**Hand-over note: window robot, visit to the brand's product team**

The customer is a consumer brand that sells cleaning appliances and has them made under contract. Its buyers live in flats and cannot reach the outside of their windows. It wants a twin-pad window cleaning robot: corded, held on the pane by suction, walking on its two turning pads. Volume is 60,000 a year, at no more than 45 euros ex works without the adapter.

What they asked for:

- Fits a box of 330 x 165 x 135 mm and weighs at most 1.4 kg without water, so that one hand can place it from a window sill.
- Works on framed panes from 500 x 500 mm, and can turn right round in the middle of one.
- Stays up on damp and wet glass. Count on a friction of 0.5 damp and 0.3 wet.
- Wipes at 0.15 m/s or more at the pads' edges.
- Carries 55 ml of water with a drop of mild cleaner, and wets the glass itself.
- Runs from their stock adapter: 24 V, 3.75 A, 5.5 x 2.1 mm barrel plug. It may draw 80 W at most.
- If the mains fails, it stays where it is for 20 minutes.
- Their safety rope is 5 mm thick. Its anchorage on the robot must take 450 N. A snagged lead may pull sideways on the plug with 100 N.
- The pads come off by hand for washing.
- The infrared remote must work from either side of the glass.
- The air sucked off the pane is damp, so expect moisture inside.

Our side: a contract maker of small appliances, with moulding, a toolroom, a press shop, board assembly, welding and packing lines. Around us are the usual suppliers of castings, sheet metal, turned and sintered parts, springs, rubber, foam, textiles, motors and cells.

The brand supplies the app, the rope and the artwork. They expect a proposal with a first layout next.

The designer's answer:

**What the glass asks of it**

1. **Weight.** The budget is 1.1 kg. My piece-by-piece estimate comes to 1.22 kg. I design for the higher figure with full water: (1.22 + 0.055) x 9.81 = 12.5 N.

2. **Pads of 148 mm, axes 152 mm apart.** The robot walks by gripping with one pad and swinging the body round it while the other pad wipes. Pads at the 165 mm width limit need axes at least 165 apart and sweep 2 x (165 + 82.5) = 495 mm, which leaves 5 mm in a 500 mm pane. Mine sweep 2 x (152 + 74) = 452 mm. The pads stand 4 mm apart and the plan is 300 x 148 mm.

**One fan for two suction cups**

3. **A single fan upright in the middle.** It draws through both pads' 80 mm openings. A fan per pad would keep one cup alive when the other leaks. A second motor of this size adds 160 g, which takes 1.22 kg to 1.38 kg before its impeller and housing, and the price aim rules out a second motor and its switch. The cost of my choice is that a leak under one pad weakens both. The controller therefore stops both wheels and runs the fan up as soon as the pressure drops; how big a leak it then survives is to be tested. On the battery it keeps the fan below the 3 A fuse, which the peak of 4.6 A would blow. The upright motor is 50 mm long and puts the top at 120 mm.

4. **2,800 Pa at work, 5,600 Pa to take hold.** I assume an effective cup diameter of 122 mm, between the 80 mm opening and the pad's edge. Each pad is then pressed on with π/4 x 0.122² x 2,800 = 33 N. Working at 5,600 Pa would double the pads' friction torque beyond what the drives can give continuously, so the peak is used only with the wheels at rest. A pressure sensor lets the controller pulse the fan.

5. **A 70 mm shrouded impeller with nine backward-curved blades.** At 21,000 rpm its rim runs at 77 m/s and ρu² is 1.2 x 77² = 7.1 kPa. A pressure coefficient of 0.4 gives 2.8 kPa. The motor is wound for 14.4 V and works at about 11.8 V, so a nearly empty battery still drives it.

**Turning a pad that is sucked to the glass**

6. **Torque.** At a friction of 0.5 and a mean radius of 55 mm, a pad takes 33 x 0.5 x 0.055 = 0.9 N m. With 0.2 allowed for its seal, that is 1.1 N m.

7. **Worm first, then two spur stages.** When the mains fails the battery drives the fan but not the wheels, so the drives must hold unpowered against up to 12.5 N x 0.076 m = 0.95 N m. A spur train would need a brake. A single-start worm with a 4.9 degree lead should lock itself. The ratio is 30 x 30/11 x 43/13 = 271. A 24 V motor of 12 mN m at 6,600 rpm gives 0.012 x 271 x 0.43 = 1.4 N m at 24 rpm. The current limit sets the peak at 2.4 N m.

8. **Steel only where the teeth need it.** At the peak the last mesh carries 2.4 / 0.0172 = 140 N. On teeth 6 mm wide of module 0.8, with a form factor of 0.3, that is 97 MPa: too much for acetal, easy for hardened sintered steel. The first spur mesh carries about 48 N, or 33 MPa, so the worm wheel and its pinion stay acetal.

9. **Bearings.** Inside the seal's 47 mm radius, 5,600 Pa presses the body towards the wheel with π x 0.047² x 5,600 = 39 N. The upper 686 bearing takes this against a shoulder on the shaft. A 688 carries the lower end. The worm's thrust, about 30 N, runs on a hard disc one way and a plate in the motor the other way.

**The chassis is also the air duct**

10. **Drives inside the duct.** A wall on the chassis floor and a screwed cover enclose both gearboxes and motors. Separate ducts would need two more mouldings and a seal round each gearbox. Air passes the wheel's vents, the floor windows, the duct, the impeller and the fan motor, and leaves through 13 slots on the side away from the mist. The trade-off is damp air round the gears and motors and, behind the fan, round the boards and plugs.

**Water, rope and plug**

11. **A mesh atomiser instead of a pump.** A 1.5 W piezo disc fed by felt and wick needs no pump motor or pressure hose. It sits 54 mm above the glass and points 30 degrees down, so its axis meets the pane after 54 / sin 30° = 108 mm. It wets one side only, so the robot must lead with that side.

12. **Rope bar in the chassis.** The bar is stainless steel, 2.5 x 11 mm with rounded edges, and spans a 7 mm way. The chassis is moulded round its ends, 2 mm deep on each side, which encloses them whichever way the rope pulls. The sums here are for a pull straight out of the robot's end; pulls sideways and away from the glass have still to be worked out. Taken as simply supported from the middle of one seat to the middle of the other, it sees 450 x 9/4 / 10.4 mm³ = 97 MPa, against about 200 for the steel. A 4 mm bar of ABS would see 32 MPa against about 40, too thin a margin for what catches a fall. The thin steel leaves 2.2 mm of ABS in front of each end. Taken as a cantilever, this sees 225 x 1 / (11 x 2.2²/6) = 25 MPa. Two ribs tie the eye to the duct wall. With a 30 mm strip of the floor they see 4 MPa from the pull and 10 from its height above the floor, 14 in all.

13. **Threaded jack.** Its nut clamps a 5.2 mm thick seat in the cover, and a flat stops it turning.

**Power and signals**

14. Four 14500 cells, 14.8 V and 600 mAh, come as a pack with protection and thermistor. The main board carries changeover, charger, bridges, fan switch and sensors; a radio for the app is still to be chosen. A second infrared receiver looks through the pane by a window in the floor. Leads run above the duct cover and along the walls. Each drive lead enters the duct through a grommet in an open notch, and no wire crosses a turning joint.

**Making it, 60,000 a year**

- Chassis, covers, wheels, cloth rings: moulded ABS, cheap and stiff enough. The top cover needs one slide for its slots.
- Gear cases, lids, fan housing, impeller: moulded 30% glass-filled nylon, for stiffness at bearings and speed. One slide in the lid's tool lines up motor and tail bush.
- Tank, lid, nozzle, windows: moulded polycarbonate. Tank and lid are welded.
- Worms and hubs: turned brass. Shafts: turned stainless, with milled squares.
- Rope bar: flat stainless bar with rounded edges, cut to 11 mm and laid in the chassis mould, where the cores of the rope's way hold it.
- Idler and output gears: pressed, sintered, hardened, oil-soaked.
- Worm wheels: moulded acetal, teeth hobbed at the lead angle.
- Seals, grommets, plug: pressed silicone. Gasket: die-cut foam. Pads: microfibre, hemmed over a former.
- Both drives are identical, the second turned half round, so one set of tools serves both.

**Putting it together**

1. Build the gearboxes aside; screw them into the chassis and drop in their grommets.
2. Fit gasket and duct cover, then the balanced fan.
3. Fit the welded tank with atomiser and nozzle, then boards, pressure tube, battery and plugs.
4. Plug in the finished top cover and fix it with six screws from below.
5. Add seals, wheels, pads and filler plug.

For service, the cloth rings pull off six latches by hand. This uncovers the cover screws while the wheels stay on. Two outside screws free the nozzle.

**Check against the brief**

- Size 330 x 165 x 135: met, 300 x 148 x 120 mm.
- Mass 1.4 kg: met on estimate, 1.1 to 1.22 kg; to be weighed.
- Turning in a 500 mm pane: met, 452 mm.
- Staying up, parked and wet: 66 x 0.3 = 20 N against 12.5 N, to be confirmed with the assumed cup diameter.
- Staying up while stepping: the turning pad resists sliding very little, so I count only the gripping one. Damp, it has 16 N, but with the body level the weight also twists it with 0.95 N m, more than the 0.9 N m it can hold. It stays up only if the wiping pad turns the way that helps: to be tested. Wet, it has 10 N: missed. The wet twist alone asks for 0.95 / (0.3 x 0.055) = 58 N, or about 5,000 Pa, and the weight adds to that. Suction alone cannot mend this within the 80 W: at 5,000 Pa the fan takes 74 x (5,000 / 5,600)^1.5 = 62 W. The controller must also turn the wiping pad so that its friction carries the twist, which has to be worked out for every angle of the body; the weight then still asks for at least 12.5 / 0.3 = 42 N, or about 3,600 Pa, and fan and drives have to be worked out again for that.
- Wiping speed 0.15 m/s: met only at 2,800 Pa and with the body still, 0.19 m/s at the pad's edge. While the body swings, one side of the pad wipes slower. The model's swing of 60 degrees in 2.8 s, or 0.374 rad/s, leaves 0.189 - 0.374 x (0.152 + 0.074) = 0.104 m/s there: missed. The controller must keep such a swing below (0.189 - 0.15) / 0.226 = 0.17 rad/s.
- Water 55 ml: not shown yet. My estimate of about 55.7 ml is too close to call; the free volume has to be worked out with felt and trapped air, and the tank enlarged if it falls short. The atomiser's niche takes so much room that a tank 97 mm long would hold only about 48 ml. This one is 110 mm long: the last 13 mm add 174 mm² x 45.2 mm = 7.8 ml, less 0.1 for felt and lid.
- Wetting the glass: to be tested with cleaner in the water and in wind, as the mist has 108 mm to cross; if it drifts off, the nozzle must point down more steeply.
- Supply 80 W: met only at 2,800 Pa, by current limits, (1.1 A fan + 1.7 A drives + 0.4 A for the rest) x 24 V = 77 W. The stronger suction for stepping is not in this sum. While taking hold, the fan alone draws 3.1 A, or 74 W, so the controller makes the charger wait.
- 20 minutes without mains: 0.6 Ah / 1.4 A = 26 minutes; to be tested with aged cells, as is the worms' locking under fan vibration.
- Rope 450 N: to be tested. By the sums the steel bar sees 97 MPa against about 200, the ABS in front of its ends 25 and the ribs 14 against about 40. At 4 mm thick, the steel would leave only about 0.7 mm of ABS to keep its ends from pulling out. Not worked out are the eye's side walls, about 1.8 mm thick beside the bar's ends, the duct wall where the ribs end and the stress in the ABS as it shrinks on the steel; the pull test has to cover all three, and pulls sideways and away from the glass as well.
- Lead 100 N: to be tested.
- Pads off by hand: the latches have 45 degree ramps; the pull is to be tested.
- Remote from both sides: to be tested.
- Moisture inside: to be tested, first on the motors, steel gears and boards. The boards need a protective coating, which isn't in the model yet.
- 45 euros: not costed. One fan, identical drives, a duct moulded into the chassis and ABS serve it.
- Polycarbonate can crack in strong alkaline or solvent cleaners, so the manual allows only mild ones.

The model that follows still lacks the stronger suction with its rule for the wiping pad. These keep the robot from falling on someone, so it cannot be released without them.

design.py (build123d, millimetres) builds the pieces and their assembly, and ends with product, the parts list, where each made piece names the folder of its shop programs. Its other words: bodies: what moves as one, the first standing still; joins: how the copies of a body hold; joints: a tree, each at 0 in the pose drawn; stops: copies that meet at the end of a range; couples: gears, screws, belts and cables; followers: pushed along until they touch; springs: their two ends; cables: drawn only; order: each copy with the way it comes from, and how far; show: about six seconds of the product at work; stands: false if it is held, hung or bolted down; mounted: what a wall, door or bench holds; yearly: how many are made in a year; spec: the ratings, loads, sizes and flows of such a product; drives: what moves each axis; tools: tool points with their payload. Part 1 of 3:

FILE: design.py
"""Twin-pad window cleaning robot: two suction wheels, a central fan and an ultrasonic sprayer.

z points away from the glass, x runs towards the lights, the tank is on +y. Wheel and gearbox pieces are
built round the wheel's axis as they lie at the jack end; those at the light end are turned half round.
"""
import functools
import math

from build123d import *


# ---- Shell
WHEEL_X = 76
LOBE_R, WAIST_HALF = 68.5, 62
WAIST_R = (WHEEL_X**2 + WAIST_HALF**2 - LOBE_R**2) / (2 * (LOBE_R - WAIST_HALF))
SHELL_WALL, WALL, THIN_WALL = 2.2, 2, 1.5
DRAFT = 0.7
BOTTOM_Z, FLOOR_Z, SEAM_Z, TOP_Z = 17, 19, 40, 120  # heights
LIP_H, LIP_W = 2, 1  # stepped joint at the seam
DECK_Z, DECK_R = 82, 620  # the deck arches along the body
BEVEL_W, BEVEL_DROP, BEVEL_STEP = 6.3, 10.5, 1.2
# x, half width and crown of the X-shaped spine
SPINE_ROWS = [(0, 34.8, 119), (22, 36, 117.4), (44, 39.8, 112), (66, 46.2, 102.5), (88, 55.8, 90), (110, 68.5, 78), (132, 84, 68.6)]
SPINE_SINK = 7
RECESS_X, RECESS_HALF, RECESS_SPREAD, RECESS_R, RECESS_DRAFT = 64.5, 20.5, 19.5, 9, 5
VENT_COUNT, VENT_PITCH, VENT_W, VENT_Z = 13, 5, 2.4, (88, 101)  # exhaust slots in the flank away from the mist
NOTCH_R = 6.3
# The safety rope, 5 thick, is tied round a bar under the notch, clear of cover and pad
ROPE_BAR_X, ROPE_BAR_Z, ROPE_WAY_W, ROPE_ROOF_X, ROPE_BACK_X = (-141.5, -139), (23, 34), 7, -138.8, -133.4
ROPE_SEAT = 2  # how deep each end of the bar sits in the chassis
ROPE_RIB_Y, ROPE_RIB_Z = 9, 38  # where the eye's ribs meet the duct wall, and their top

# ---- Trim and controls
COLLAR_R, COLLAR_BORE_R, COLLAR_Z, LEDGE_Z = 23.3, 22, 119.4, 115.5
OPENING_R, CAP_R, CAP_SEAT_Z, BEAD = 20.6, 17.7, 117.4, 0.35
CAP_LUG_X = (13, 16)  # the cap ring's four snap lugs lie between these, on both sides
PANEL_X, PANEL_HALF, PANEL_CORNER_X, PANEL_T, PANEL_SINK = (73, 116.5), (16.5, 25.7), 111, 1.7, 1.1
WINDOW_AT, WINDOW_SIZE = (81.2, -5), (11.4, 19)
LIGHT_X, LIGHT_PITCH, PIPE_D, PIPE_FOOT_Z = 99.3, 12, 4, 55
LIGHTS = [(LIGHT_X, k * LIGHT_PITCH) for k in (1, 0, -1)]
BUTTON_X, BUTTON_D, BEZEL_D = -94, 13, 17.5
BUTTON_GAP, SWITCH_TRAVEL = 0.5, 0.3  # the gap outlasts the tolerances of cover, button and switch
SPRING_D, SPRING_WIRE, SPRING_COILS, SPRING_FREE = 5, 0.35, 6, 12  # holds the button out
BEZEL_Z, GUIDE_Z = 76.4, 70.5
JACK_X, JACK_THREAD, JACK_PITCH, JACK_FLAT, NUT_AF = -122.6, 8, 0.75, 3.5, 11  # threaded DC jack 5.5 x 2.1
JACK_SEAT_Z = (66, 71.2)

PAD_R, PAD_T, PAD_OPENING_R, HEM_R = 74, 4, 40, 62.6
RING_R, RING_BORE_R, RING_TOP_Z, RING_TEETH, LATCHES = PAD_R - PAD_T, 54, 10, 36, 6
LATCH_GAP, LATCH_T, LATCH_W, BARB = 0.2, 1, 8, 0.55
WHEEL_R, WEB_Z, SPIGOT_R, WHEEL_RIBS, HUB_D = 58, 12, 51.8, 12, 13
SKIRT_Z, HUB_Z, SCREW_WELL_D = 6, (4.8, 18.6), 7.6
ELASTIC_D, ELASTIC_FREE_D = 2.5, 100  # the cord in the pad's hem, and its ring before it is stretched
SEAL_R, SEAL_LIP_R, SEAL_PRESS, SEAL_STRETCH = (40, 43), 47, 0.7, 0.021

# ---- Gearbox: worm 1:30, spur stages 11:30 and 13:43, 271:1 in all
WORM_MODULE, WORM_PITCH_R, WORM_TEETH, WORM_Y, MESH_Y = 0.6, 3.5, 30, (2, 12.5), 4.5
WORM_WHEEL_W, LEAD_ANGLE = 5, math.degrees(math.atan(WORM_MODULE / (2 * WORM_PITCH_R)))
PILLOW_Y, PILLOW_R, TAIL_BUSH, THRUST_DISC_Y = (-2.2, 0.9), 1, (5, 2.5), (-1.3, -1)  # bearing for the tip of the motor's shaft; bush: outside, length
FIRST_MODULE, FIRST_TEETH = 1, (11, 30)
LAST_MODULE, LAST_TEETH, LAST_W = 0.8, (13, 43), 6
SHIFT, BACKLASH, WORM_BACKLASH, CENTRE_PLAY = 0.35, 0.08, 0.06, 0.05
MOTOR_X, MOTOR_FACE_Y, MOTOR_Z = 23.5, 19, 35
WORM_WHEEL_AT = (MOTOR_X + WORM_PITCH_R + WORM_MODULE * WORM_TEETH / 2 + CENTRE_PLAY, MESH_Y)
FIRST_CENTRES = FIRST_MODULE * sum(FIRST_TEETH) / 2 + CENTRE_PLAY
LAST_CENTRES = LAST_MODULE * sum(LAST_TEETH) / 2 + CENTRE_PLAY
WORM_WHEEL_REACH = math.hypot(*WORM_WHEEL_AT)
IDLER_ANGLE = math.atan2(*WORM_WHEEL_AT[::-1]) - math.acos((LAST_CENTRES**2 + WORM_WHEEL_REACH**2 - FIRST_CENTRES**2) / (2 * LAST_CENTRES * WORM_WHEEL_REACH))
IDLER_AT = (LAST_CENTRES * math.cos(IDLER_ANGLE), LAST_CENTRES * math.sin(IDLER_ANGLE))
GEAR_Z = (25.2, 38.8)  # both cluster gears, hub end to hub end
CASE_Z, CASE_FLOOR_Z, CASE_RIM_Z, LID_Z, CASE_WALL = 22.2, 24, 38.2, (40.2, 42), 1.8
MOTOR_WALL_X, MOTOR_WALL_T, MOTOR_WALL_Z = (11.5, 35.5), 2.5, 27.5
CASE_MOUNTS = [(-20.6, 15), (-20.6, -15), (51, -5)]  # their cores open clear of the seal's track
LID_SCREWS = [(-4, 22.4), (-4, -22.4)]
PIN_D, PIN_L, PIN_Z = 3, 20, 21.8  # dowel pins ISO 2338
LOWER_BEARING, LOWER_BEARING_Z = (8, 16, 5), 19  # 688
UPPER_BEARING, UPPER_BEARING_Z = (6, 13, 5), 39.4  # 686
SHAFT_Z, WHEEL_FLATS_Z, GEAR_FLATS_Z = (9.5, 44.4), 18.8, 27
WHEEL_SQUARE, GEAR_SQUARE = 6, 6.5  # across flats
CLIP_GROOVE_D, CLIP_T, CLIP_GROOVE_W = 6, 0.7, 0.8  # E-clip DIN 6799
WHEEL_THREAD, WHEEL_THREAD_DEPTH = 3, 8
SLIP, SEAT_PLAY, LEAD_IN = 0.12, 0.04, 0.4  # play of a moulded hole on steel, and of a bearing in its seat
# can diameter and length, boss diameter and height, shaft diameter and reach, screw, screw spacing, terminal radius
DRIVE_MOTOR = (27.7, 32.6, 10, 2.4, 2.3, 19.9, 2.5, 16, 10)  # 365 size
KNURL_D, KNURL_Y = 2.39, (3, 11)
FAN_MOTOR = (35.8, 50, 13, 4.4, 3.175, 12.5, 3, 25, 14)  # 545 size

# ---- Duct and fan
DUCT_HALF, DUCT_END_X, DUCT_WALL = 29.8, 82, 1.5
POCKET_X, POCKET_Y = (35.5, 80), 57.5
PLATE_Z, GASKET_T, GASKET_SQUEEZE, GASKET_W = (44, 46), 2, 0.65, 3.1
DUCT_RIM = 2.75
HUMP_R, HUMP_Y = 17.2, (15, 57.6)
DUCT_TOP_Z = PLATE_Z[0] - GASKET_T + GASKET_SQUEEZE
GROMMET_AT, GROMMET_R, LEAD_D, LEAD_PITCH = (-POCKET_X[1], 44, 38.6), 3.3, 1.3, 2.5
NIPPLE_AT, SENSOR_AT, BARB_D, TUBE_D, TUBE_TOP_Z = (45.8, -1), (61.8, 22), 3, 4.6, 63
EYE_R, INLET_R, IMPELLER_R, BLADES, BLADE_T, SHROUD_Z, IMPELLER_T = 10.9, 12.4, 35, 9, 1, (47, 48.4), 1.5
WELD_SINK, WELD_SHEAR, BALANCE_LAND = 0.3, 0.2, (3, 0.4)  # land: width, height
VANES, VANE_H = 11, 2.2
HOUSING_R, FAN_FACE_Z, FAN_COLLAR_R, FAN_COLLAR_Z = 40, 60, 24.5, 76
FAN_HUB_D, FAN_HUB_L, FAN_HUB_BORE, FAN_HUB_Z = 5.5, 7.5, FAN_MOTOR[4] - 0.025, FAN_FACE_Z - FAN_MOTOR[5]
FAN_HUB_GROOVE = (1.5, 0.4)  # width, depth
FAN_LEAD_D, TIE_Z, TIE_W = 1.6, 89, 2.5

# ---- Tank and sprayer
TANK_X, TANK_BACK_Y, TANK_FRONT_Y, TANK_Z = (-10, 100), 42.3, 57.3, (20.5, 67.2)  # body
HEAD_X, HEAD_BACK_Y, HEAD_R, HEAD_Z = (-5.7, 30.5), 45.5, 5, (64, 81.8)
FILLER_AT, FILLER_D, TETHER_AT, TETHER_D = (4.3, 53.5), 10, (23.5, 53.5), 3
NOZZLE_AT, DISC_D, DISC_T, SEAT_D, WICK_D, PORT_D = (12.4, 53.8, 54), 16, 0.6, 18.4, 8, 7.8
SPRAY_TILT, NICHE_HALF, BROW_HALF, VENT_D = 30, 17, 12, 0.4  # the mist is aimed at the glass
SEAT_T, SEAT_SQUEEZE, MOUTH_D = 1.1, 0.2, 14  # each lip of the seat as fitted, and how far it is squeezed
NOZZLE_SCREW_SPAN, NOZZLE_SCREW_Z, NOZZLE_BOSS_Y = 26.6, 51.5, 58.4
DIRECTOR_H, DIRECTOR_W = 0.4, 0.7  # ridge for the lid's weld
FELT_T, FELT_W, FELT_LEG_W = 2, 13, 8
TANK_EARS, TANK_RESTS_X = [(TANK_X[0] - 4.5, 50), (TANK_X[1] + 4.5, 46.5)], (-7, 36, 76)

# ---- Boards and battery
BOARD_T = 1.6
MAIN_Z, SIDE_Z, SWITCH_Z = 51, 44, 62
MAIN_OUTLINE = [(50, -10), (73, -10), (73, -38.5), (122, -38.5), (130, -26), (130, 26), (122, 38.5), (50, 38.5)]
MAIN_POSTS_ON_DUCT, MAIN_POSTS_ON_CHASSIS = [(54, 30), (77.5, -23)], [(121, 30), (121, -30)]
MAIN_HOLES = MAIN_POSTS_ON_DUCT + MAIN_POSTS_ON_CHASSIS
SIDE_OUTLINE = [(-41, -58.3), (18, -58.3), (18, -42.3), (-41, -42.3)]
SIDE_HOLES = [(-37, -50.3), (14, -50.3)]
LOWER_EYE_AT, LOWER_EYE_D = (0, -50.3), 7
SWITCH_OUTLINE = [(-102, -18), (-84, -18), (-84, 18), (-102, 18)]
SWITCH_HOLES = [(BUTTON_X, -13.5), (BUTTON_X, 13.5)]
SWITCH_PADS_AT, SWITCH_PADS_PITCH = (-87, 7.5), 3.6
BOARD_HOLE_D, VH_PIN_HOLE_D = 2.7, 1.7
BATTERY_AT, BATTERY_SIZE, TAPE_T = (-72, -47), (52, 28.6, 28.6), 1  # four 14500 cells
# JST sockets: pitch, length beyond the end pins, width, height, height with the plug in
XH, VH = (2.5, 2.45, 5.75, 7, 9.8), (3.96, 1.95, 8.5, 9.4, 16.5)
# series, ways, x, y, turn
MAIN_SOCKETS = {"supply": (VH, 2, 56.5, -3, 90), "fan": (VH, 2, 71, 33, 90), "rear drive": (XH, 2, 80.5, 29, 90), "switch": (XH, 2, 88, 33.5, 90),
                "front drive": (XH, 2, 79, -34, 0), "battery": (XH, 3, 89, -29, 90), "link": (XH, 5, 106, -28, 90)}
SIDE_SOCKETS = {"link": (XH, 5, -10, -50.3, 90), "atomiser": (XH, 2, -29, -53.5, 0)}

# ---- Screws: pilot holes for pan-head tapping screws 2.9 and 2.2
PILOT, CLEAR, BOSS_D = 2.3, 3.2, 6
SMALL_PILOT, SMALL_CLEAR, SMALL_BOSS_D = 1.75, 2.5, 4.8
COVER_JOINT_Z, WASHER_T = 58, 0.5


def both_ends(points):
    """The points, and the same turned half round the fan's axis."""
    return [*points, *((-x, -y) for x, y in points)]


COVER_SCREWS = both_ends([(-114.5, 47.5), (-114.5, -47.5), (-26, 51)])  # outside the wheels' rims: only the cloth rings come off to reach them
DUCT_SCREWS = both_ends([(-111.8, 20.8), (-111.8, -20.8), (-86.6, 52.5)])
FAN_SCREWS = both_ends([(27.4, 36.4), (-27.4, 36.4)])
DRIVE_MOUNTS = both_ends([(x - WHEEL_X, y) for x, y in CASE_MOUNTS])
ENDS = [Pos(-WHEEL_X, 0, 0), Rot(0, 0, 180) * Pos(-WHEEL_X, 0, 0)]
GROMMETS = [Rot(0, 0, turn) * Plane(GROMMET_AT, x_dir=(0, 1, 0), z_dir=(1, 0, 0)).location for turn in (0, 180)]

# ---- Plans: rings of circles (x, y, r), anticlockwise, joined by tangents; r < 0 is a hollow corner
BODY_PLAN = [(WHEEL_X, 0, LOBE_R), (0, WAIST_HALF + WAIST_R, -WAIST_R), (-WHEEL_X, 0, LOBE_R), (0, -WAIST_HALF - WAIST_R, -WAIST_R)]
DUCT_HALF_PLAN = [(4.5 - POCKET_X[0], DUCT_HALF + 4.5, -4.5), (-POCKET_X[0] - 3, POCKET_Y - 3, 3), (4 - POCKET_X[1], POCKET_Y - 4, 4),
                  (-POCKET_X[1] - 4, DUCT_HALF + 4.2, -4), (-DUCT_END_X, 0, DUCT_HALF)]
DUCT_PLAN = DUCT_HALF_PLAN + [(-x, -y, r) for x, y, r in DUCT_HALF_PLAN]
CASE_PLAN = [(0, 0, 18.4), (*IDLER_AT, 16.4), (WORM_WHEEL_AT[0], 5, MOTOR_FACE_Y - MOTOR_WALL_T - 5), (10.5, MOTOR_FACE_Y - MOTOR_WALL_T + 5, -5)]
HEAD_PLAN = [(HEAD_X[0] + HEAD_R, HEAD_BACK_Y + HEAD_R, HEAD_R), (HEAD_X[1] - HEAD_R, HEAD_BACK_Y + HEAD_R, HEAD_R), (HEAD_X[1] - 2.2, 60.7, 2.2), (HEAD_X[0] + 2.2, 59.7, 2.2)]
NOTCH_PLAN = [*HEAD_PLAN[:2], *((x, 75, r) for x, _, r in HEAD_PLAN[2:])]
TANK_PLAN = [(TANK_X[0] + 3, TANK_BACK_Y + 3, 3), (TANK_X[1] - 3, TANK_BACK_Y + 3, 3), (TANK_X[1] - 3, 54, 3), (84, 56, 6), (33, TANK_FRONT_Y + 20, -20), (TANK_X[0] + 3, TANK_FRONT_Y - 3, 3)]
GROMMET_PLAN = [(0, 0, GROMMET_R), (GROMMET_R, 7, 0.3), (-GROMMET_R, 7, 0.3)]
PANEL_PLAN = [(PANEL_X[0] + 3.5, 3.5 - PANEL_HALF[0] - 0.3, 3.5), (PANEL_CORNER_X - 2.6, 3.5 - PANEL_HALF[1], 3.5), (PANEL_X[1] - 55, 0, 55),
              (PANEL_CORNER_X - 2.6, PANEL_HALF[1] - 3.5, 3.5), (PANEL_X[0] + 3.5, PANEL_HALF[0] - 3.5 + 0.3, 3.5)]


# ---- Drafted shapes that the mouldings are made of
def lean(height, angle=DRAFT):
    return abs(height) * math.tan(math.radians(angle))


def polar(r, angle):
    return r * math.cos(math.radians(angle)), r * math.sin(math.radians(angle))


def oblong(x0, x1, y0, y1, r):
    return [(x0 + r, y0 + r, r), (x1 - r, y0 + r, r), (x1 - r, y1 - r, r), (x0 + r, y1 - r, r)]


def outline_edges(plan, grow, z):
    circles = [(Vector(x, y, z), r + grow) for x, y, r in plan]
    normals = []
    for (a, ra), (b, rb) in zip(circles, circles[1:] + circles[:1]):
        normals.append(math.atan2((b - a).Y, (b - a).X) - math.acos(max(-1, min(1, round((ra - rb) / (b - a).length, 12)))))
    on = lambda k, angle: circles[k][0] + Vector(math.cos(angle), math.sin(angle)) * circles[k][1]
    edges = []
    for k, (_, r) in enumerate(circles):
        start, end = normals[k - 1], normals[k]
        sweep = (end - start) % math.tau if r > 0 else -((start - end) % math.tau)
        edges.append(Edge.make_three_point_arc(on(k, start), on(k, start + sweep / 2), on(k, end)))
        onward = on((k + 1) % len(circles), end)
        if (onward - on(k, end)).length > 1e-3:
            edges.append(Edge.make_line(on(k, end), onward))
    return edges


def outline(plan, grow=0.0, z=0.0):
    return Wire(outline_edges(plan, grow, z))


def tiers(plan, *rows):
    """A solid through the plan's outline at rows of (grow, z)."""
    return Solid.make_loft([outline(plan, grow, z) for grow, z in rows], ruled=True)


def drafted(plan, root, tip, grow=0.0, angle=DRAFT):
    """A prism that narrows from its root to its tip."""
    return tiers(plan, (grow, root), (grow - lean(tip - root, angle), tip))


def flat(plan, z0, z1, grow=0.0):
    return Solid.extrude(Face(outline(plan, grow, z0)), (0, 0, z1 - z0))


def rib(a, b, root, tip, t):
    """A rib from a to b, t thick at its tip."""
    return drafted([(*a, t / 2), (*b, t / 2)], root, tip, lean(tip - root, 0.55), 0.55)


def peg(at, root, tip, d, angle=DRAFT):
    """A boss or core pin, d across at its tip."""
    plane = Plane((*at, root), z_dir=(0, 0, 1 if tip > root else -1))
    if not angle:
        return Solid.make_cylinder(d / 2, abs(tip - root), plane)
    return Solid.make_cone(d / 2 + lean(tip - root, angle), d / 2, abs(tip - root), plane)


def rod(at, z0, z1, d):
    return peg(at, z0, z1, d, 0)


def block(x0, x1, y0, y1, z0, z1):
    return Solid.make_box(x1 - x0, y1 - y0, z1 - z0, Plane((x0, y0, z0)))


def profile(points, plane=Plane.XZ):
    """A face from corners (u, v) or (u, v, radius)."""
    face = Face(Wire.make_polygon([p[:2] for p in points]))
    for u, v, r in (p for p in points if len(p) == 3):
        face = face.fillet_2d(r, [face.vertices().sort_by_distance((u, v, 0))[0]])
    return plane * face


def turned(points, at=(0, 0)):
    """A solid of revolution from corners (r, z)."""
    return Pos(*at) * Solid.revolve(profile(points), 360, Axis.Z)


def pilot(at, mouth, floor, d):
    """A blind pilot hole for a tapping screw, with its lead-in."""
    way = math.copysign(1, floor - mouth)
    return turned([(0, mouth - way), (d / 2 + 0.4, mouth - way), (d / 2 + 0.4, mouth), (d / 2 + 0.05, mouth + way * 0.5), (d / 2 - 0.05, floor), (0, floor)], at)


def around(count, shape, start=0.0):
    return [Rot(0, 0, start + 360 * k / count) * shape for k in range(count)]


def square_bore(across, mouth, floor):
    """The seat for a square on the output shaft, with its lead-in."""
    r, way = (LOWER_BEARING[0] + SLIP) / 2, math.copysign(1, floor - mouth)
    rows = [(LEAD_IN + 0.1, mouth - way * 0.1), (0, mouth + way * LEAD_IN), (0, floor)]
    flats = Solid.make_loft([Pos(0, 0, z) * Wire.make_rect(across + SLIP + 2 * more, across + SLIP + 2 * more) for more, z in rows], ruled=True)
    return flats & turned([(0, rows[0][1]), *((r + more / 2, z) for more, z in rows), (0, floor)])


# ---- Skin of the top cover
def deck_z(x, below=0.0):
    return DECK_Z - DECK_R + math.sqrt((DECK_R - below) ** 2 - x * x)


def under_deck(below=0.0):
    """All that lies under the arched deck, lowered by that much."""
    a, b, c = (Vector(x, -90, deck_z(x, below)) for x in (-160, 0, 160))
    corners = [c, Vector(160, -90, 0), Vector(-160, -90, 0), a]
    edges = [Edge.make_three_point_arc(a, b, c), *(Edge.make_line(p, q) for p, q in zip(corners, corners[1:]))]
    return Solid.extrude(Face(Wire(edges)), (0, 180, 0))


def flank(inset):
    """The cover's side wall and bevel, which follows the deck, and the steep face that ends deck and spine."""
    def ring(grow, height):
        arcs = outline_edges(BODY_PLAN, -grow, 0)
        spots = [[arc @ (k / 16) for k in range(17)] for arc in arcs]
        return Wire([Edge.make_spline([(p.X, p.Y, height(p.X)) for p in row], parameters=list(range(17))) for row in spots])

    return Solid.make_loft([ring(inset, lambda x: SEAM_Z - inset),
                            ring(inset + 0.6, lambda x: deck_z(x) - BEVEL_DROP - 0.27 * inset),
                            ring(1.17 * inset + BEVEL_W, lambda x: deck_z(x) - BEVEL_STEP),
                            ring(1.17 * inset + BEVEL_W + 5, lambda x: TOP_Z + 5)], ruled=True)


def spine_section(x, half, crown, inset):
    foot = deck_z(x) - SPINE_SINK - inset
    half -= inset * (1 + (x / 250) ** 2)
    high = crown - inset * (1 + 0.13 * min(abs(x) / 77, 1) ** 2) - foot
    poles = [(1, 0), (0.975, 0.816), (0.98, 1.04), (0.9, 1.04)]
    poles += [(-u, v) for u, v in poles[::-1]]
    arch = Edge.make_bezier(*((x, u * half, foot + v * high) for u, v in poles))
    return Wire([arch, Edge.make_line((x, -half, foot), (x, half, foot))])


def end_recess(inset):
    far = RECESS_X + 100
    spread = math.tan(math.radians(RECESS_SPREAD))
    corner = RECESS_HALF - RECESS_R * math.tan(math.radians(45 - RECESS_SPREAD / 2))
    plan = [(x, side * (corner + (x - RECESS_X - RECESS_R) * spread), RECESS_R) for x, side in ((RECESS_X + RECESS_R, -1), (far, -1), (far, 1), (RECESS_X + RECESS_R, 1))]
    deck = deck_z(RECESS_X)
    return drafted(plan, TOP_Z, 50, inset + lean(TOP_Z - deck, RECESS_DRAFT), RECESS_DRAFT)


@functools.cache
def skin(inset=0.0):
    """The cover as one solid; with an inset, the room inside it."""
    rows = [(-x, half, crown) for x, half, crown in SPINE_ROWS[:0:-1]] + SPINE_ROWS
    with BuildPart() as body:
        add(Solid.make_loft([spine_section(*row, inset) for row in rows]))
        add(around(2, end_recess(inset)), mode=Mode.SUBTRACT)
        if not inset:
            crown = body.faces().sort_by(SortBy.AREA).filter_by(lambda f: f.geom_type == GeomType.BSPLINE)[-1]
            fillet([e for e in crown.edges() if (e @ 0.5).Z > deck_z((e @ 0.5).X) and abs((e @ 0.5).X) < rows[-1][0] - 1], 1.8)
        add(under_deck(inset))
        add(flank(inset), mode=Mode.INTERSECT)
    return body.part


def vent_slots():
    slots = []
    for k in range(VENT_COUNT):
        x = (k - (VENT_COUNT - 1) / 2) * VENT_PITCH
        plan = [(x, VENT_Z[0] + VENT_W / 2, VENT_W / 2), (x, VENT_Z[1] - VENT_W / 2, VENT_W / 2)]
        slots.append(Plane.XZ * drafted(plan, 38, 27, 0.1, 1))
    return slots


def make_top_cover():
    end = (-WHEEL_X - LOBE_R, 0)
    with BuildPart() as fittings:
        # Inside: screw bosses, the button's guide, the jack's seat, the wall behind the rope notch
        add([peg(at, 100, COVER_JOINT_Z, BOSS_D) for at in COVER_SCREWS])
        add([peg(at, 80, SWITCH_Z + BOARD_T, SMALL_BOSS_D) for at in SWITCH_HOLES])
        add(peg((BUTTON_X, 0), 80, GUIDE_Z, BEZEL_D - 0.5))
        add(peg((JACK_X, 0), 75, JACK_SEAT_Z[0], 13.4))
        add(peg(end, 75, SEAM_Z + LIP_H + 0.3, 2 * (NOTCH_R + 1.6)))
        add(peg((0, 0), TOP_Z, LEDGE_Z - WALL, 2 * COLLAR_R + 1, 3))
        add(skin(SHELL_WALL / 2), mode=Mode.INTERSECT)
    with BuildPart() as cover:
        add(skin())
        add(skin(SHELL_WALL), mode=Mode.SUBTRACT)
        add(flat(BODY_PLAN, SEAM_Z - 1, SEAM_Z + LIP_H + 0.2, -LIP_W), mode=Mode.SUBTRACT)
        add(fittings.part)
        # Collar for the centre cap
        add(turned([(OPENING_R - 1, LEDGE_Z - WALL + 0.3), (COLLAR_R + 0.2, LEDGE_Z - WALL + 0.3), (COLLAR_R, COLLAR_Z, 0.5), (OPENING_R - 1, COLLAR_Z)]))
        add(turned([(0, 105), (OPENING_R, 105), (OPENING_R, LEDGE_Z - 0.4), (OPENING_R + 0.4, LEDGE_Z), (COLLAR_BORE_R, LEDGE_Z), (COLLAR_BORE_R + 0.1, TOP_Z + 1), (0, TOP_Z + 1)]), mode=Mode.SUBTRACT)
        # Dished bezel round the button, level seat for the jack's nut
        add(peg((BUTTON_X, 0), BEZEL_Z - 3.2, BEZEL_Z, BEZEL_D, 2))
        bore = BUTTON_D / 2 + 0.2
        add(turned([(0, 60), (bore + 0.1, 60), (bore, BEZEL_Z - 1.3), (BEZEL_D / 2 - 0.5, BEZEL_Z), (BEZEL_D / 2 - 0.5, 80), (0, 80)], (BUTTON_X, 0)), mode=Mode.SUBTRACT)
        add(peg((JACK_X, 0), JACK_SEAT_Z[1] - 3.4, JACK_SEAT_Z[1], 13, 2))
        add(rod((JACK_X, 0), 60, 80, JACK_THREAD + 0.2) & block(JACK_X - 6, JACK_X + 6, -JACK_FLAT - 0.1, 6, 59, 81), mode=Mode.SUBTRACT)
        # Rebate and opening for the light panel
        add(flat(PANEL_PLAN, 60, 90, 0.15) - under_deck(PANEL_SINK), mode=Mode.SUBTRACT)
        add(flat(PANEL_PLAN, 60, 90, -1.4), mode=Mode.SUBTRACT)
        # Rope notch, notch for the tank's head, exhaust slots, pilot holes
        add([peg(end, 75, SEAM_Z - 1, 2 * NOTCH_R - 0.6), drafted(NOTCH_PLAN, 90, SEAM_Z - 4, 0.7, 0.55), *vent_slots()], mode=Mode.SUBTRACT)
        add([pilot(at, COVER_JOINT_Z, deck_z(at[0], SHELL_WALL) - (0.8 if abs(at[0]) > WHEEL_X else 0), PILOT) for at in COVER_SCREWS], mode=Mode.SUBTRACT)
        add([pilot(at, SWITCH_Z + BOARD_T, deck_z(at[0], SHELL_WALL) - 0.5, SMALL_PILOT) for at in SWITCH_HOLES], mode=Mode.SUBTRACT)
    return cover.part


def make_cap_ring():
    outer, spigot, hook = COLLAR_BORE_R - 0.1, OPENING_R - 0.1, LEDGE_Z - WALL - 0.05
    with BuildPart() as ring:
        add(turned([(CAP_R - 1.5, CAP_SEAT_Z - 1.2), (CAP_R - 1.5, CAP_SEAT_Z), (CAP_R + 0.1, CAP_SEAT_Z), (CAP_R + 0.1, TOP_Z - 0.2), (CAP_R + 1.5, TOP_Z - 0.2, 0.5),
                    (CAP_R + 2.2, TOP_Z - 1.6, 0.5), (outer - 0.9, TOP_Z - 1.6, 0.4), (outer - 0.5, COLLAR_Z - 0.3), (outer - 0.1, COLLAR_Z - 0.3), (outer, LEDGE_Z),
                    # Spigot
                    (spigot, LEDGE_Z), (spigot, hook + 0.1), (spigot - 0.1, hook - 1.2), (spigot - 1, hook - 1.2), (spigot - 1.1, CAP_SEAT_Z - 1.2)]))
        # Four lugs snap under the cover's ledge; their sides lie along the slides' pull
        bead = turned([(spigot - 0.5, hook + 0.1), (spigot, hook + 0.1), (OPENING_R + BEAD, hook - 0.1), (OPENING_R + BEAD, hook - 0.3), (spigot - 0.1, hook - 1.2), (spigot - 0.5, hook - 1.2)])
        add([bead & strip for strip in around(2, block(*CAP_LUG_X, -COLLAR_R, COLLAR_R, hook - 2, LEDGE_Z))])
    return ring.part


def make_centre_cap():
    with BuildPart() as cap:
        with BuildSketch(Plane.XZ):
            with BuildLine():
                Polyline((0, CAP_SEAT_Z + 0.7), (CAP_R - 1.5, CAP_SEAT_Z + 0.2), (CAP_R - 1.5, CAP_SEAT_Z), (CAP_R, CAP_SEAT_Z), (CAP_R, TOP_Z - 0.9), (CAP_R - 0.4, TOP_Z - 0.5))
                TangentArc((0, TOP_Z), (CAP_R - 0.4, TOP_Z - 0.5), tangent=(1, 0))
                Line((0, TOP_Z), (0, CAP_SEAT_Z + 0.7))
            make_face()
        revolve(axis=Axis.Z)
    return cap.part


WINDOW_PLAN = oblong(WINDOW_AT[0] - WINDOW_SIZE[0] / 2, WINDOW_AT[0] + WINDOW_SIZE[0] / 2, WINDOW_AT[1] - WINDOW_SIZE[1] / 2, WINDOW_AT[1] + WINDOW_SIZE[1] / 2, 1.8)
PIPE_SEAT_Z = 71.9


def make_light_panel():
    with BuildPart() as panel:
        add(flat(PANEL_PLAN, 60, 90))
        add(under_deck(PANEL_SINK - PANEL_T), mode=Mode.INTERSECT)
        add(under_deck(PANEL_SINK), mode=Mode.SUBTRACT)
        # Sockets for the light pipes
        add([peg(at, deck_z(LIGHT_X, PANEL_SINK) + 0.7, PIPE_SEAT_Z, PIPE_D + 2.4, 2) for at in LIGHTS])
        add([*(rod(at, 60, 90, PIPE_D) for at in LIGHTS), flat(WINDOW_PLAN, 60, 90, 0.1)], mode=Mode.SUBTRACT)
    return panel.part


def make_receiver_window():
    with BuildPart() as window:
        add(flat(WINDOW_PLAN, 60, 90) & under_deck(PANEL_SINK - PANEL_T - 0.4))
        # Flange under the panel
        add(flat(oblong(WINDOW_AT[0] - 6.4, WINDOW_AT[0] + 7, WINDOW_AT[1] - 10.1, WINDOW_AT[1] + 11, 3), 60, 90) & under_deck(PANEL_SINK))
        add(under_deck(PANEL_SINK + 1), mode=Mode.SUBTRACT)
    return window.part


def make_light_pipe():
    r, top = PIPE_D / 2 - 0.04, deck_z(LIGHT_X, PANEL_SINK - PANEL_T) + 0.8
    with BuildPart() as pipe:
        add(turned([(0, PIPE_FOOT_Z), (r - 0.5, PIPE_FOOT_Z), (r - 0.3, PIPE_SEAT_Z - 1.2), (r + 0.7, PIPE_SEAT_Z - 1.2), (r + 0.7, PIPE_SEAT_Z), (r, PIPE_SEAT_Z), (r, top, 0.8), (0, top)]))
    return pipe.part


def make_lower_window():
    """Leads light that comes through the pane up to the second infrared receiver."""
    r = LOWER_EYE_D / 2 - 0.05
    with BuildPart() as window:
        add(turned([(0, BOTTOM_Z), (r - 0.3, BOTTOM_Z), (r, BOTTOM_Z + 0.3), (r, FLOOR_Z), (r + 1.5, FLOOR_Z), (r + 1.5, FLOOR_Z + 1.1), (PIPE_D / 2, FLOOR_Z + 1.1, 0.5),
                    (PIPE_D / 2 - 0.3, SIDE_Z - 6), (0, SIDE_Z - 6)]))
    return window.part


SWITCH_H, PLUNGER_H, BUTTON_WALL = 3.6, 5, 1.4
BUTTON_TOP_Z, SPRING_Z = BEZEL_Z + 0.8, SWITCH_Z + BOARD_T + SWITCH_H
SPRING_L = BUTTON_TOP_Z - BUTTON_WALL - SPRING_Z


def make_button():
    r, top, under, cup = BUTTON_D / 2, BUTTON_TOP_Z, BUTTON_TOP_Z - BUTTON_WALL, SPRING_D / 2 + 0.15
    tip = SWITCH_Z + BOARD_T + PLUNGER_H + BUTTON_GAP
    with BuildPart() as button:
        add(turned([(0, top), (r - 0.1, top, 0.8), (r, GUIDE_Z), (r + 1.3, GUIDE_Z), (r + 1.3, GUIDE_Z - 1), (r - 1.2, GUIDE_Z - 1), (r - 1.35, under),
                    # Cup for the spring and stem
                    (cup + 0.8, under), (cup + 0.75, under - 1), (cup + 0.05, under - 1), (cup, under), (1.2, under), (1.1, tip), (0, tip)]))
    return button.part


def make_button_spring():
    with BuildPart() as spring:
        Cylinder(SPRING_D / 2, SPRING_L, align=(Align.CENTER, Align.CENTER, Align.MIN))
        Hole(SPRING_D / 2 - SPRING_WIRE)
    return spring.part


# ---- Chassis and duct
def pillars():
    """Screw pillars on the chassis floor: place, top, pilot hole, what each is tied to."""
    on_duct = outline(DUCT_PLAN)
    near_duct = lambda at: tuple(on_duct.closest_points(Vertex(*at, 0))[0])[:2]
    return ([(at, PLATE_Z[0], PILOT, near_duct(at)) for at in DUCT_SCREWS + FAN_SCREWS] + [(at, CASE_RIM_Z - WALL, PILOT, None) for at in DRIVE_MOUNTS]
            + [(at, MAIN_Z, SMALL_PILOT, None) for at in MAIN_POSTS_ON_CHASSIS] + [(at, SIDE_Z, SMALL_PILOT, None) for at in SIDE_HOLES]
            + [(at, TANK_Z[1] - THIN_WALL, PILOT, None) for at in TANK_EARS])


def rope_way():
    """The room round the rope's bar: the window over it, the groove under it, the passage behind it."""
    def slot(x0, x1, root, tip, back=0.0):
        ring = lambda z, half, end: Wire.make_polygon([(x0, -half, z), (end, -half, z), (end, half, z), (x0, half, z)])
        return Solid.make_loft([ring(root, ROPE_WAY_W / 2 + lean(tip - root), x1 + back), ring(tip, ROPE_WAY_W / 2, x1)], ruled=True)

    outside, middle = -WHEEL_X - LOBE_R - 3, sum(ROPE_BAR_Z) / 2
    return (slot(outside, ROPE_ROOF_X, SEAM_Z + LIP_H + 1, middle), slot(outside, ROPE_ROOF_X, BOTTOM_Z - 1, middle),
            slot(ROPE_ROOF_X, ROPE_BACK_X, BOTTOM_Z - 1, SEAM_Z, lean(SEAM_Z - BOTTOM_Z)))


def make_rope_bar():
    """Flat bar with rounded edges; the chassis is moulded round its ends."""
    (bar_out, bar_in), (low, high), half = ROPE_BAR_X, ROPE_BAR_Z, ROPE_WAY_W / 2 + ROPE_SEAT
    r = (bar_in - bar_out) / 2
    with BuildPart() as bar:
        add(Plane.XZ * flat([(bar_out + r, z, r) for z in (low + r, high - r)], -half, half))
    return bar.part


def make_chassis():
    wall_top = DUCT_TOP_Z
    slope = lean(SEAM_Z - BOTTOM_Z, 2)
    rim = outline(BODY_PLAN, -1.7)
    with BuildPart() as room:
        add(tiers(BODY_PLAN, (-SHELL_WALL - slope, FLOOR_Z), (-SHELL_WALL + 0.05, SEAM_Z + LIP_H + 1)))
        fillet(room.edges().group_by(Axis.Z)[0], 1.2)
    with BuildPart() as chassis:
        add(tiers(BODY_PLAN, (-slope, BOTTOM_Z), (0, SEAM_Z)))
        fillet(chassis.edges().group_by(Axis.Z)[0], 3)
        add(flat(BODY_PLAN, SEAM_Z, SEAM_Z + LIP_H, -LIP_W - 0.15) - block(HEAD_X[0] - 0.2, HEAD_X[1] + 0.2, 0, LOBE_R, SEAM_Z - 1, SEAM_Z + 5))
        add(room.part, mode=Mode.SUBTRACT)
        spread = lean(wall_top - FLOOR_Z, 0.55)
        add(tiers(DUCT_PLAN, (DUCT_WALL / 2 + spread - 0.1, FLOOR_Z - 1), (DUCT_WALL / 2 - 0.1, wall_top)) - tiers(DUCT_PLAN, (0.1 - DUCT_WALL / 2 - spread, FLOOR_Z - 1), (0.1 - DUCT_WALL / 2, wall_top)))
        # Notches, open to the top, for the grommets on the drives' leads
        add([place * flat(GROMMET_PLAN, -DUCT_WALL, DUCT_WALL) for place in GROMMETS], mode=Mode.SUBTRACT)
        # Screw pillars, cored from below
        add([peg(at, FLOOR_Z - 1, top, BOSS_D if hole == PILOT else SMALL_BOSS_D + 0.4) for at, top, hole, _ in pillars()])
        add([rib(at, tie, FLOOR_Z - 1, wall_top - 3, 1) for at, _, _, tie in pillars() if tie])
        add([peg(at, FLOOR_Z - 1, COVER_JOINT_Z, 8.6) for at in COVER_SCREWS])
        add([rib(at, tuple(rim.closest_points(Vertex(*at, 0))[0])[:2], FLOOR_Z - 1, SEAM_Z - 2, 1) for at in COVER_SCREWS + TANK_EARS + MAIN_POSTS_ON_CHASSIS])
        # Rests under the tank take a push on its plug
        add([rib((x, TANK_BACK_Y + 3), (x, TANK_FRONT_Y - 4), FLOOR_Z - 1, TANK_Z[0] - 0.1, 1.2) for x in TANK_RESTS_X])
        # Rope eye: a roofed pocket, tied to the duct wall by two ribs, and the seats of the steel bar across it
        cheek = ROPE_WAY_W / 2 + ROPE_SEAT + THIN_WALL
        pocket = oblong(-WHEEL_X - LOBE_R - 3, ROPE_BACK_X + WALL, -cheek, cheek, 1.5)
        add(drafted(pocket, FLOOR_Z - 0.5, SEAM_Z + LIP_H, 0.4) & flat(BODY_PLAN, BOTTOM_Z, SEAM_Z + 5, -1.7))
        duct_x = -DUCT_END_X - math.sqrt(DUCT_HALF**2 - ROPE_RIB_Y**2)
        add([rib((ROPE_BACK_X + 1, side * (cheek - 1)), (duct_x, side * ROPE_RIB_Y), FLOOR_Z - 1, ROPE_RIB_Z, 1.2) for side in (1, -1)])
        add(rope_way(), mode=Mode.SUBTRACT)
        add(make_rope_bar(), mode=Mode.SUBTRACT)
        # Stops at both ends of the battery
        add([rib((BATTERY_AT[0] + side * (BATTERY_SIZE[0] / 2 + 1), BATTERY_AT[1] - 7), (BATTERY_AT[0] + side * (BATTERY_SIZE[0] / 2 + 1), BATTERY_AT[1] + 7), FLOOR_Z - 1, 31, 1.1) for side in (1, -1)])
        # Seat for the boss of each gearbox, air windows round it
        window = flat([(*polar(16.5, 23), 2), (*polar(24.5, 19), 2.5), (*polar(22, 36), 5.5), (*polar(24.5, 53), 2.5), (*polar(16.5, 49), 2)], BOTTOM_Z - 1, FLOOR_Z + 0.5)
        seat = turned([(0, 10), (10.1, 10), (10.1, FLOOR_Z - 0.5), (10.6, FLOOR_Z), (10.6, FLOOR_Z + 0.5), (0, FLOOR_Z + 0.5)])
        add([end * hole for end in ENDS for hole in (seat, *around(5, window))], mode=Mode.SUBTRACT)
        holes = [rod(LOWER_EYE_AT, 10, FLOOR_Z + 1, LOWER_EYE_D)]
        for at, top, hole, _ in pillars():
            depth = 11.5 if hole == PILOT else 7
            holes += [pilot(at, top, top - depth, hole), peg(at, BOTTOM_Z - 1, top - depth - THIN_WALL, 3.4 if hole == PILOT else 2.8, 0.55)]
        for at in COVER_SCREWS:
            holes += [peg(at, BOTTOM_Z - 1, COVER_JOINT_Z - WALL, 5.9, 0.55), rod(at, COVER_JOINT_Z - 3, COVER_JOINT_Z + 1, CLEAR)]
        add(holes, mode=Mode.SUBTRACT)
    return chassis.part


def make_duct_gasket():
    with BuildPart() as gasket:
        add(flat(DUCT_PLAN, PLATE_Z[0] - GASKET_T, PLATE_Z[0], GASKET_W / 2))
        add(flat(DUCT_PLAN, PLATE_Z[0] - GASKET_T, PLATE_Z[0], -GASKET_W / 2), mode=Mode.SUBTRACT)
    return gasket.part


def hump(inset):
    """The vault over a drive motor."""
    barrel = Solid.make_cylinder(HUMP_R - inset, 60, Plane((MOTOR_X, 5, MOTOR_Z), z_dir=(0, 1, 0)))
    return barrel & drafted(oblong(0, 2 * MOTOR_X, HUMP_Y[0], HUMP_Y[1], 4), PLATE_Z[0] + 0.5 - inset, 56, -inset, 2)


def make_duct_cover():
    low, high = PLATE_Z
    with BuildPart() as cover:
        add(flat(DUCT_PLAN, low, high, DUCT_RIM))
        add(rod((0, 0), low, high, 2 * HOUSING_R + 1))
        add([rod(at, low, high, 9) for at in DUCT_SCREWS + FAN_SCREWS])
        add(flat(DUCT_PLAN, low - 2, low, DUCT_RIM) - flat(DUCT_PLAN, low - 2, low, GASKET_W / 2 + 0.05))
        # Grid of ribs, a boss over each output bearing, the motors' humps
        grid = [rib((-28, y), (33, y), high - 0.5, high + 1.2, 1.1) for y in (-19, -6.5, 6.5)] + [rib((-24, 19), (6, 19), high - 0.5, high + 1.2, 1.1)]
        grid += [rib((x, -reach), (x, min(reach, top)), high - 0.5, high + 1.3, 1.1) for x, reach, top in ((-20, 25, 25), (-6.5, 28, 28), (6.5, 28, 28), (20, 28, 11))]
        add([end * shape for end in ENDS for shape in (*grid, peg((0, 0), high - 0.5, high + 2.5, 23, 3), hump(0))])
        add([end * shape for end in ENDS for shape in (peg((0, 0), low - 1, high + 0.6, 19.4, 3), hump(1.9))], mode=Mode.SUBTRACT)
        # Spigot for the fan housing, posts for the main board, nipple for the pressure tube
        add(turned([(HOUSING_R - 3.4, high - 0.5), (HOUSING_R - WALL - 0.15, high - 0.5), (HOUSING_R - WALL - 0.15, high + 0.5), (HOUSING_R - WALL - 0.5, high + 0.9), (HOUSING_R - 3.4, high + 0.9)]))
        add([peg(at, high - 0.5, MAIN_Z, SMALL_BOSS_D + 0.4) for at in MAIN_POSTS_ON_DUCT])
        add(peg(NIPPLE_AT, high - 0.5, high + 6, BARB_D + 0.2, 1))
        holes = [rod((0, 0), 40, 50, 2 * INLET_R), peg(NIPPLE_AT, low - 1, high + 7, 1.2, 0.55)]
        holes += [rod(at, low - 0.5, 50, CLEAR) for at in DUCT_SCREWS + FAN_SCREWS]
        add(holes + [pilot(at, MAIN_Z, low + 1.1, SMALL_PILOT) for at in MAIN_POSTS_ON_DUCT], mode=Mode.SUBTRACT)
    return cover.part


def make_grommet():
    """Threaded on a drive's leads before their plug, and built along them. It drops into the duct wall's notch, and the gasket closes over it."""
    half, top = DUCT_WALL / 2 - 0.05, DUCT_TOP_Z - GROMMET_AT[2]
    with BuildPart() as grommet:
        # The waist is squeezed by a tenth, which shuts it on the leads
        add(flat(GROMMET_PLAN, -half, half, 0.35) & block(-9, 9, -9, top, -9, 9))
        add([flat(GROMMET_PLAN, z, z + 1.2, 1.3) & block(-9, 9, -9, top - 1, -9, 9) for z in (half, -half - 1.2)])
        add([rod((side * LEAD_PITCH / 2, 0), -5, 5, LEAD_D) for side in (1, -1)], mode=Mode.SUBTRACT)
    return grommet.part


# ---- Fan
def make_fan_housing():
    foot, face, inner = PLATE_Z[1], FAN_FACE_Z, FAN_COLLAR_R - 1.8
    boss, screws = FAN_MOTOR[2], FAN_MOTOR[7]
    with BuildPart() as housing:
        add(turned([(0, face), (inner - 0.2, face), (inner + 0.1, FAN_COLLAR_Z), (FAN_COLLAR_R - 0.2, FAN_COLLAR_Z), (FAN_COLLAR_R, face + 0.8, 1), (30, face + 0.8), (30.4, face),
                    (HOUSING_R - 0.3, face, 6), (HOUSING_R, foot), (HOUSING_R - WALL, foot), (HOUSING_R - WALL - 0.3, face - WALL, 4), (0, face - WALL)]))
        add([flat([(*at, 4), (at[0] * 0.92, at[1] * 0.92, 3.6)], foot, foot + WALL) for at in FAN_SCREWS])
        # Return vanes take the swirl out of the air on its way in to the motor
        add(around(VANES, rib((inner + 0.9, 0), polar(HOUSING_R - WALL - 0.6, -28), face - WALL + 0.3, face - WALL - VANE_H, 1.1)))
        # Exhaust windows round the motor
        window = turned([(FAN_MOTOR[0] / 2 + 0.4, face - 3), (inner - 0.3, face - 3), (inner - 0.3, face + 1), (FAN_MOTOR[0] / 2 + 0.4, face + 1)])
        add(window - around(3, block(-30, 30, -1.6, 1.6, 50, 70)), mode=Mode.SUBTRACT)
        holes = [rod((0, 0), 50, 62, boss + 0.1), *(rod((side * screws / 2, 0), 50, 62, 3.4) for side in (1, -1)), *(rod((0, side * 12), 50, 62, 5) for side in (1, -1))]
        add(holes + [rod(at, 40, 50, CLEAR) for at in FAN_SCREWS], mode=Mode.SUBTRACT)
    return housing.part


def blade(t, z):
    """A backward-curved blade's outline."""
    spots = [Vector(*polar(r, angle), z) for r, angle in ((12.4, 0), (24, -36), (IMPELLER_R - 0.7, -60))]
    centre = Edge.make_three_point_arc(*spots).arc_center
    sides = [[p + (p - centre).normalized() * side * t / 2 for p in spots] for side in (1, -1)]
    return Wire([Edge.make_three_point_arc(*sides[0]), Edge.make_line(sides[0][2], sides[1][2]), Edge.make_three_point_arc(*sides[1][::-1]), Edge.make_line(sides[1][0], sides[0][0])])


def make_impeller_hub():
    """Knurled and grooved; the impeller is moulded round it."""
    bore, r, high, (wide, deep) = FAN_HUB_BORE / 2, FAN_HUB_D / 2, FAN_HUB_L, FAN_HUB_GROOVE
    a, b = (high - wide) / 2, (high + wide) / 2
    with BuildPart() as hub:
        add(turned([(bore, 0), (r, 0), (r, a), (r - deep, a), (r - deep, b), (r, b), (r, high), (bore + 0.3, high), (bore, high - 0.3)]))
    return hub.part


def make_impeller():
    r, under = FAN_HUB_D / 2, FAN_HUB_L - IMPELLER_T
    with BuildPart() as impeller:
        add(turned([(r - 0.7, 0), (r + 1.9, 0, 1), (r + 2.1, under, 1), (IMPELLER_R, under), (IMPELLER_R, FAN_HUB_L), (r - 0.7, FAN_HUB_L)]))
        add(make_impeller_hub(), mode=Mode.SUBTRACT)
        add(around(BLADES, Solid.make_loft([blade(BLADE_T + 0.15, under + 0.3), blade(BLADE_T, SHROUD_Z[1] - WELD_SINK - FAN_HUB_Z)], ruled=True)))
    return impeller.part


def make_impeller_shroud():
    (low, high), (land_w, land_h) = SHROUD_Z, BALANCE_LAND
    with BuildPart() as shroud:
        # The welded impeller is balanced to G6.3 by shaving the land under the rim; the cut differs on each, and is left off
        add(turned([(EYE_R, PLATE_Z[0] + 0.2), (EYE_R + 1.1, PLATE_Z[0] + 0.2), (EYE_R + 1.15, low, 0.4), (IMPELLER_R - land_w - land_h, low), (IMPELLER_R - land_w, low - land_h),
                    (IMPELLER_R, low - land_h), (IMPELLER_R, high), (EYE_R + 0.05, high, 1)]))
        # Shear joint, as it lies before the weld: a groove centres each blade, and the horn sinks it into the narrower one below
        for t, depth in ((BLADE_T + 0.04, WELD_SINK), (BLADE_T - 2 * WELD_SHEAR, 2 * WELD_SINK)):
            add(around(BLADES, Solid.extrude(Face(blade(t, high - depth)), (0, 0, 1))), mode=Mode.SUBTRACT)
    return shroud.part

# ---- Gearbox
def gear_face(module, teeth, shift, z, backlash=BACKLASH):
    """An involute gear, 20 degrees, with fully rounded roots and a tooth on +x."""
    angle, pitch_r = math.radians(20), module * teeth / 2
    base, tip, root = pitch_r * math.cos(angle), pitch_r + module * (1 + shift), pitch_r - module * (1.25 - shift)
    involute = lambda a: math.tan(a) - a
    half = lambda r: math.degrees((module * (math.pi / 2 + 2 * shift * math.tan(angle)) - backlash) / (2 * pitch_r) + involute(angle) - involute(math.acos(min(base / r, 1))))
    start = max(base, root + 0.3 * module)
    radii = [start + (tip - start) * f for f in (0, 0.15, 0.4, 0.7, 1)]
    edges = []
    for k in range(teeth):
        middle, step = 360 * k / teeth, 360 / teeth
        at = lambda r, turn: (*polar(r, middle + turn), z)
        rising, falling = [at(r, -half(r)) for r in radii], [at(r, half(r)) for r in radii[::-1]]
        edges += [Edge.make_spline(rising), Edge.make_three_point_arc(rising[-1], at(tip, 0), falling[0]), Edge.make_spline(falling)]
        foot, deep = half(start), start - (start - root) * 4 / 3
        inward = 0.12 * (step - 2 * foot)
        edges.append(Edge.make_bezier(falling[-1], at(deep, foot + inward), at(deep, step - foot - inward), at(start, step - foot)))
    return Face(Wire(edges))


def web_relief(inner, outer, face, floor):
    """A ring-shaped pocket that thins a gear's web."""
    way = math.copysign(1, face - floor)
    return turned([(inner, face + way), (outer, face + way), (outer - 0.2, floor), (inner + 0.2, floor)])


def pin_bore(play):
    r, (low, high) = (PIN_D + play) / 2, GEAR_Z
    return turned([(0, low - 1), (r + 0.3, low - 1), (r + 0.3, low), (r, low + 0.3), (r, high - 0.3), (r + 0.3, high), (r + 0.3, high + 1), (0, high + 1)])


def worm_wheel_body(rim):
    """The worm wheel with its pinion, round a toothed or a plain rim."""
    low, high = MOTOR_Z - WORM_WHEEL_W / 2, MOTOR_Z + WORM_WHEEL_W / 2
    with BuildPart() as gear:
        add(rim)
        extrude(gear_face(FIRST_MODULE, FIRST_TEETH[0], SHIFT, GEAR_Z[0]), low - GEAR_Z[0], dir=(0, 0, 1))
        add(rod((0, 0), MOTOR_Z, GEAR_Z[1], 6))
        add([web_relief(3, 6.8, high, MOTOR_Z - 0.3), pin_bore(0.16)], mode=Mode.SUBTRACT)
    return gear.part


def make_worm_wheel():
    """Its teeth lean by the worm's lead angle, right hand."""
    low = MOTOR_Z - WORM_WHEEL_W / 2
    twist = math.degrees(lean(WORM_WHEEL_W, LEAD_ANGLE) / (WORM_MODULE * WORM_TEETH / 2))
    section = gear_face(WORM_MODULE, WORM_TEETH, 0, low, WORM_BACKLASH / 2).rotate(Axis.Z, -twist / 2)
    return worm_wheel_body(Solid.extrude_linear_with_rotation(section, (0, 0, low), (0, 0, WORM_WHEEL_W), twist))


# Idler and output gear are sintered steel, hardened and soaked in oil, which the idler's honed bore gives to its pin
GEAR_HRC = 45
IDLER_STEP_Z, IDLER_PLAY, IDLER_HUB_R, OUTPUT_HUB_R = 30.4, 0.03, 3.4, 5.7
IDLER_HOLES, OUTPUT_HOLES = (8, 9.4, 5), (6, 10.2, 7.5)  # lightening holes: count, radius of their circle, diameter
OUTPUT_Z = (IDLER_STEP_Z + 0.5, IDLER_STEP_Z + 0.5 + LAST_W)


def web_holes(count, radius, d):
    return around(count, rod((radius, 0), 0, 60, d))


def idler_blank(play):
    (low, high), hub = GEAR_Z, IDLER_HUB_R
    wheel, pinion = FIRST_MODULE * (FIRST_TEETH[1] / 2 + 2), LAST_MODULE * (LAST_TEETH[0] / 2 + 2)
    return turned([(0, low), (hub, low), (hub + 0.3, low + 0.3), (wheel, low + 0.3), (wheel, IDLER_STEP_Z), (pinion, IDLER_STEP_Z), (pinion, high), (0, high)]) - pin_bore(play)


def make_idler_gear():
    with BuildPart() as gear:
        extrude(gear_face(FIRST_MODULE, FIRST_TEETH[1], -SHIFT, GEAR_Z[0] - 1), IDLER_STEP_Z - GEAR_Z[0] + 1, dir=(0, 0, 1))
        extrude(gear_face(LAST_MODULE, LAST_TEETH[0], SHIFT, IDLER_STEP_Z), GEAR_Z[1] - IDLER_STEP_Z + 1, dir=(0, 0, 1))
        add(idler_blank(IDLER_PLAY), mode=Mode.INTERSECT)
        add(web_holes(*IDLER_HOLES), mode=Mode.SUBTRACT)
    return gear.part


def output_blank():
    """The hub's upper end clears the bearing's outer ring."""
    (low, high), hub, top = OUTPUT_Z, OUTPUT_HUB_R, UPPER_BEARING_Z - 0.2
    wheel = LAST_MODULE * (LAST_TEETH[1] / 2 + 2)
    body = turned([(0, GEAR_FLATS_Z), (hub, GEAR_FLATS_Z), (hub, low), (wheel, low), (wheel, high), (hub, high),
                   (hub, top - 0.5), (hub - 0.25, top - 0.5), (hub - 0.8, top), (0, top)])
    return body - square_bore(GEAR_SQUARE, GEAR_FLATS_Z, UPPER_BEARING_Z)


def make_output_gear():
    with BuildPart() as gear:
        extrude(gear_face(LAST_MODULE, LAST_TEETH[1], -SHIFT, GEAR_FLATS_Z - 1), UPPER_BEARING_Z - GEAR_FLATS_Z + 1, dir=(0, 0, 1))
        add(output_blank(), mode=Mode.INTERSECT)
        add(web_holes(*OUTPUT_HOLES), mode=Mode.SUBTRACT)
    return gear.part


WORM_LEAD, WORM_LENGTH, WORM_MESH = math.pi * WORM_MODULE, WORM_Y[1] - WORM_Y[0], MESH_Y - WORM_Y[0]
WORM_TIP_R, WORM_ROOT_R = WORM_PITCH_R + WORM_MODULE, WORM_PITCH_R - 1.25 * WORM_MODULE
WORM_ROOT_W = WORM_LEAD / 2 + WORM_BACKLASH / 2 - 2 * lean(WORM_PITCH_R - WORM_ROOT_R, 20)
WORM_BORE = KNURL_D - 0.03


def make_worm():
    """Single start, right hand, along z from 0."""
    over = WORM_TIP_R + 0.2
    wide = WORM_ROOT_W / 2 + lean(over - WORM_ROOT_R, 20)
    groove = profile([(WORM_ROOT_R, -WORM_ROOT_W / 2), (over, -wide), (over, wide), (WORM_ROOT_R, WORM_ROOT_W / 2)])
    turn = Solid.sweep(groove, Wire([Edge.make_helix(WORM_LEAD, WORM_LEAD, WORM_PITCH_R)]), is_frenet=True)
    with BuildPart() as worm:
        add(Rot(0, 0, 90) * turned([(WORM_BORE / 2, 0), (WORM_TIP_R - 0.5, 0), (WORM_TIP_R, 0.5), (WORM_TIP_R, WORM_LENGTH - 0.5), (WORM_TIP_R - 0.5, WORM_LENGTH),
                                    (WORM_BORE / 2 + 0.3, WORM_LENGTH), (WORM_BORE / 2, WORM_LENGTH - 0.3)]))
        for k in range(-3, 5):
            add(Pos(0, 0, WORM_MESH + k * WORM_LEAD) * turn, mode=Mode.SUBTRACT)
    return worm.part


CLIP_Z = LOWER_BEARING_Z + LOWER_BEARING[2]
SHAFT_D, JOURNAL_D = LOWER_BEARING[0] + 0.006, UPPER_BEARING[0] + 0.006  # k6; clip and shoulder take the thrust
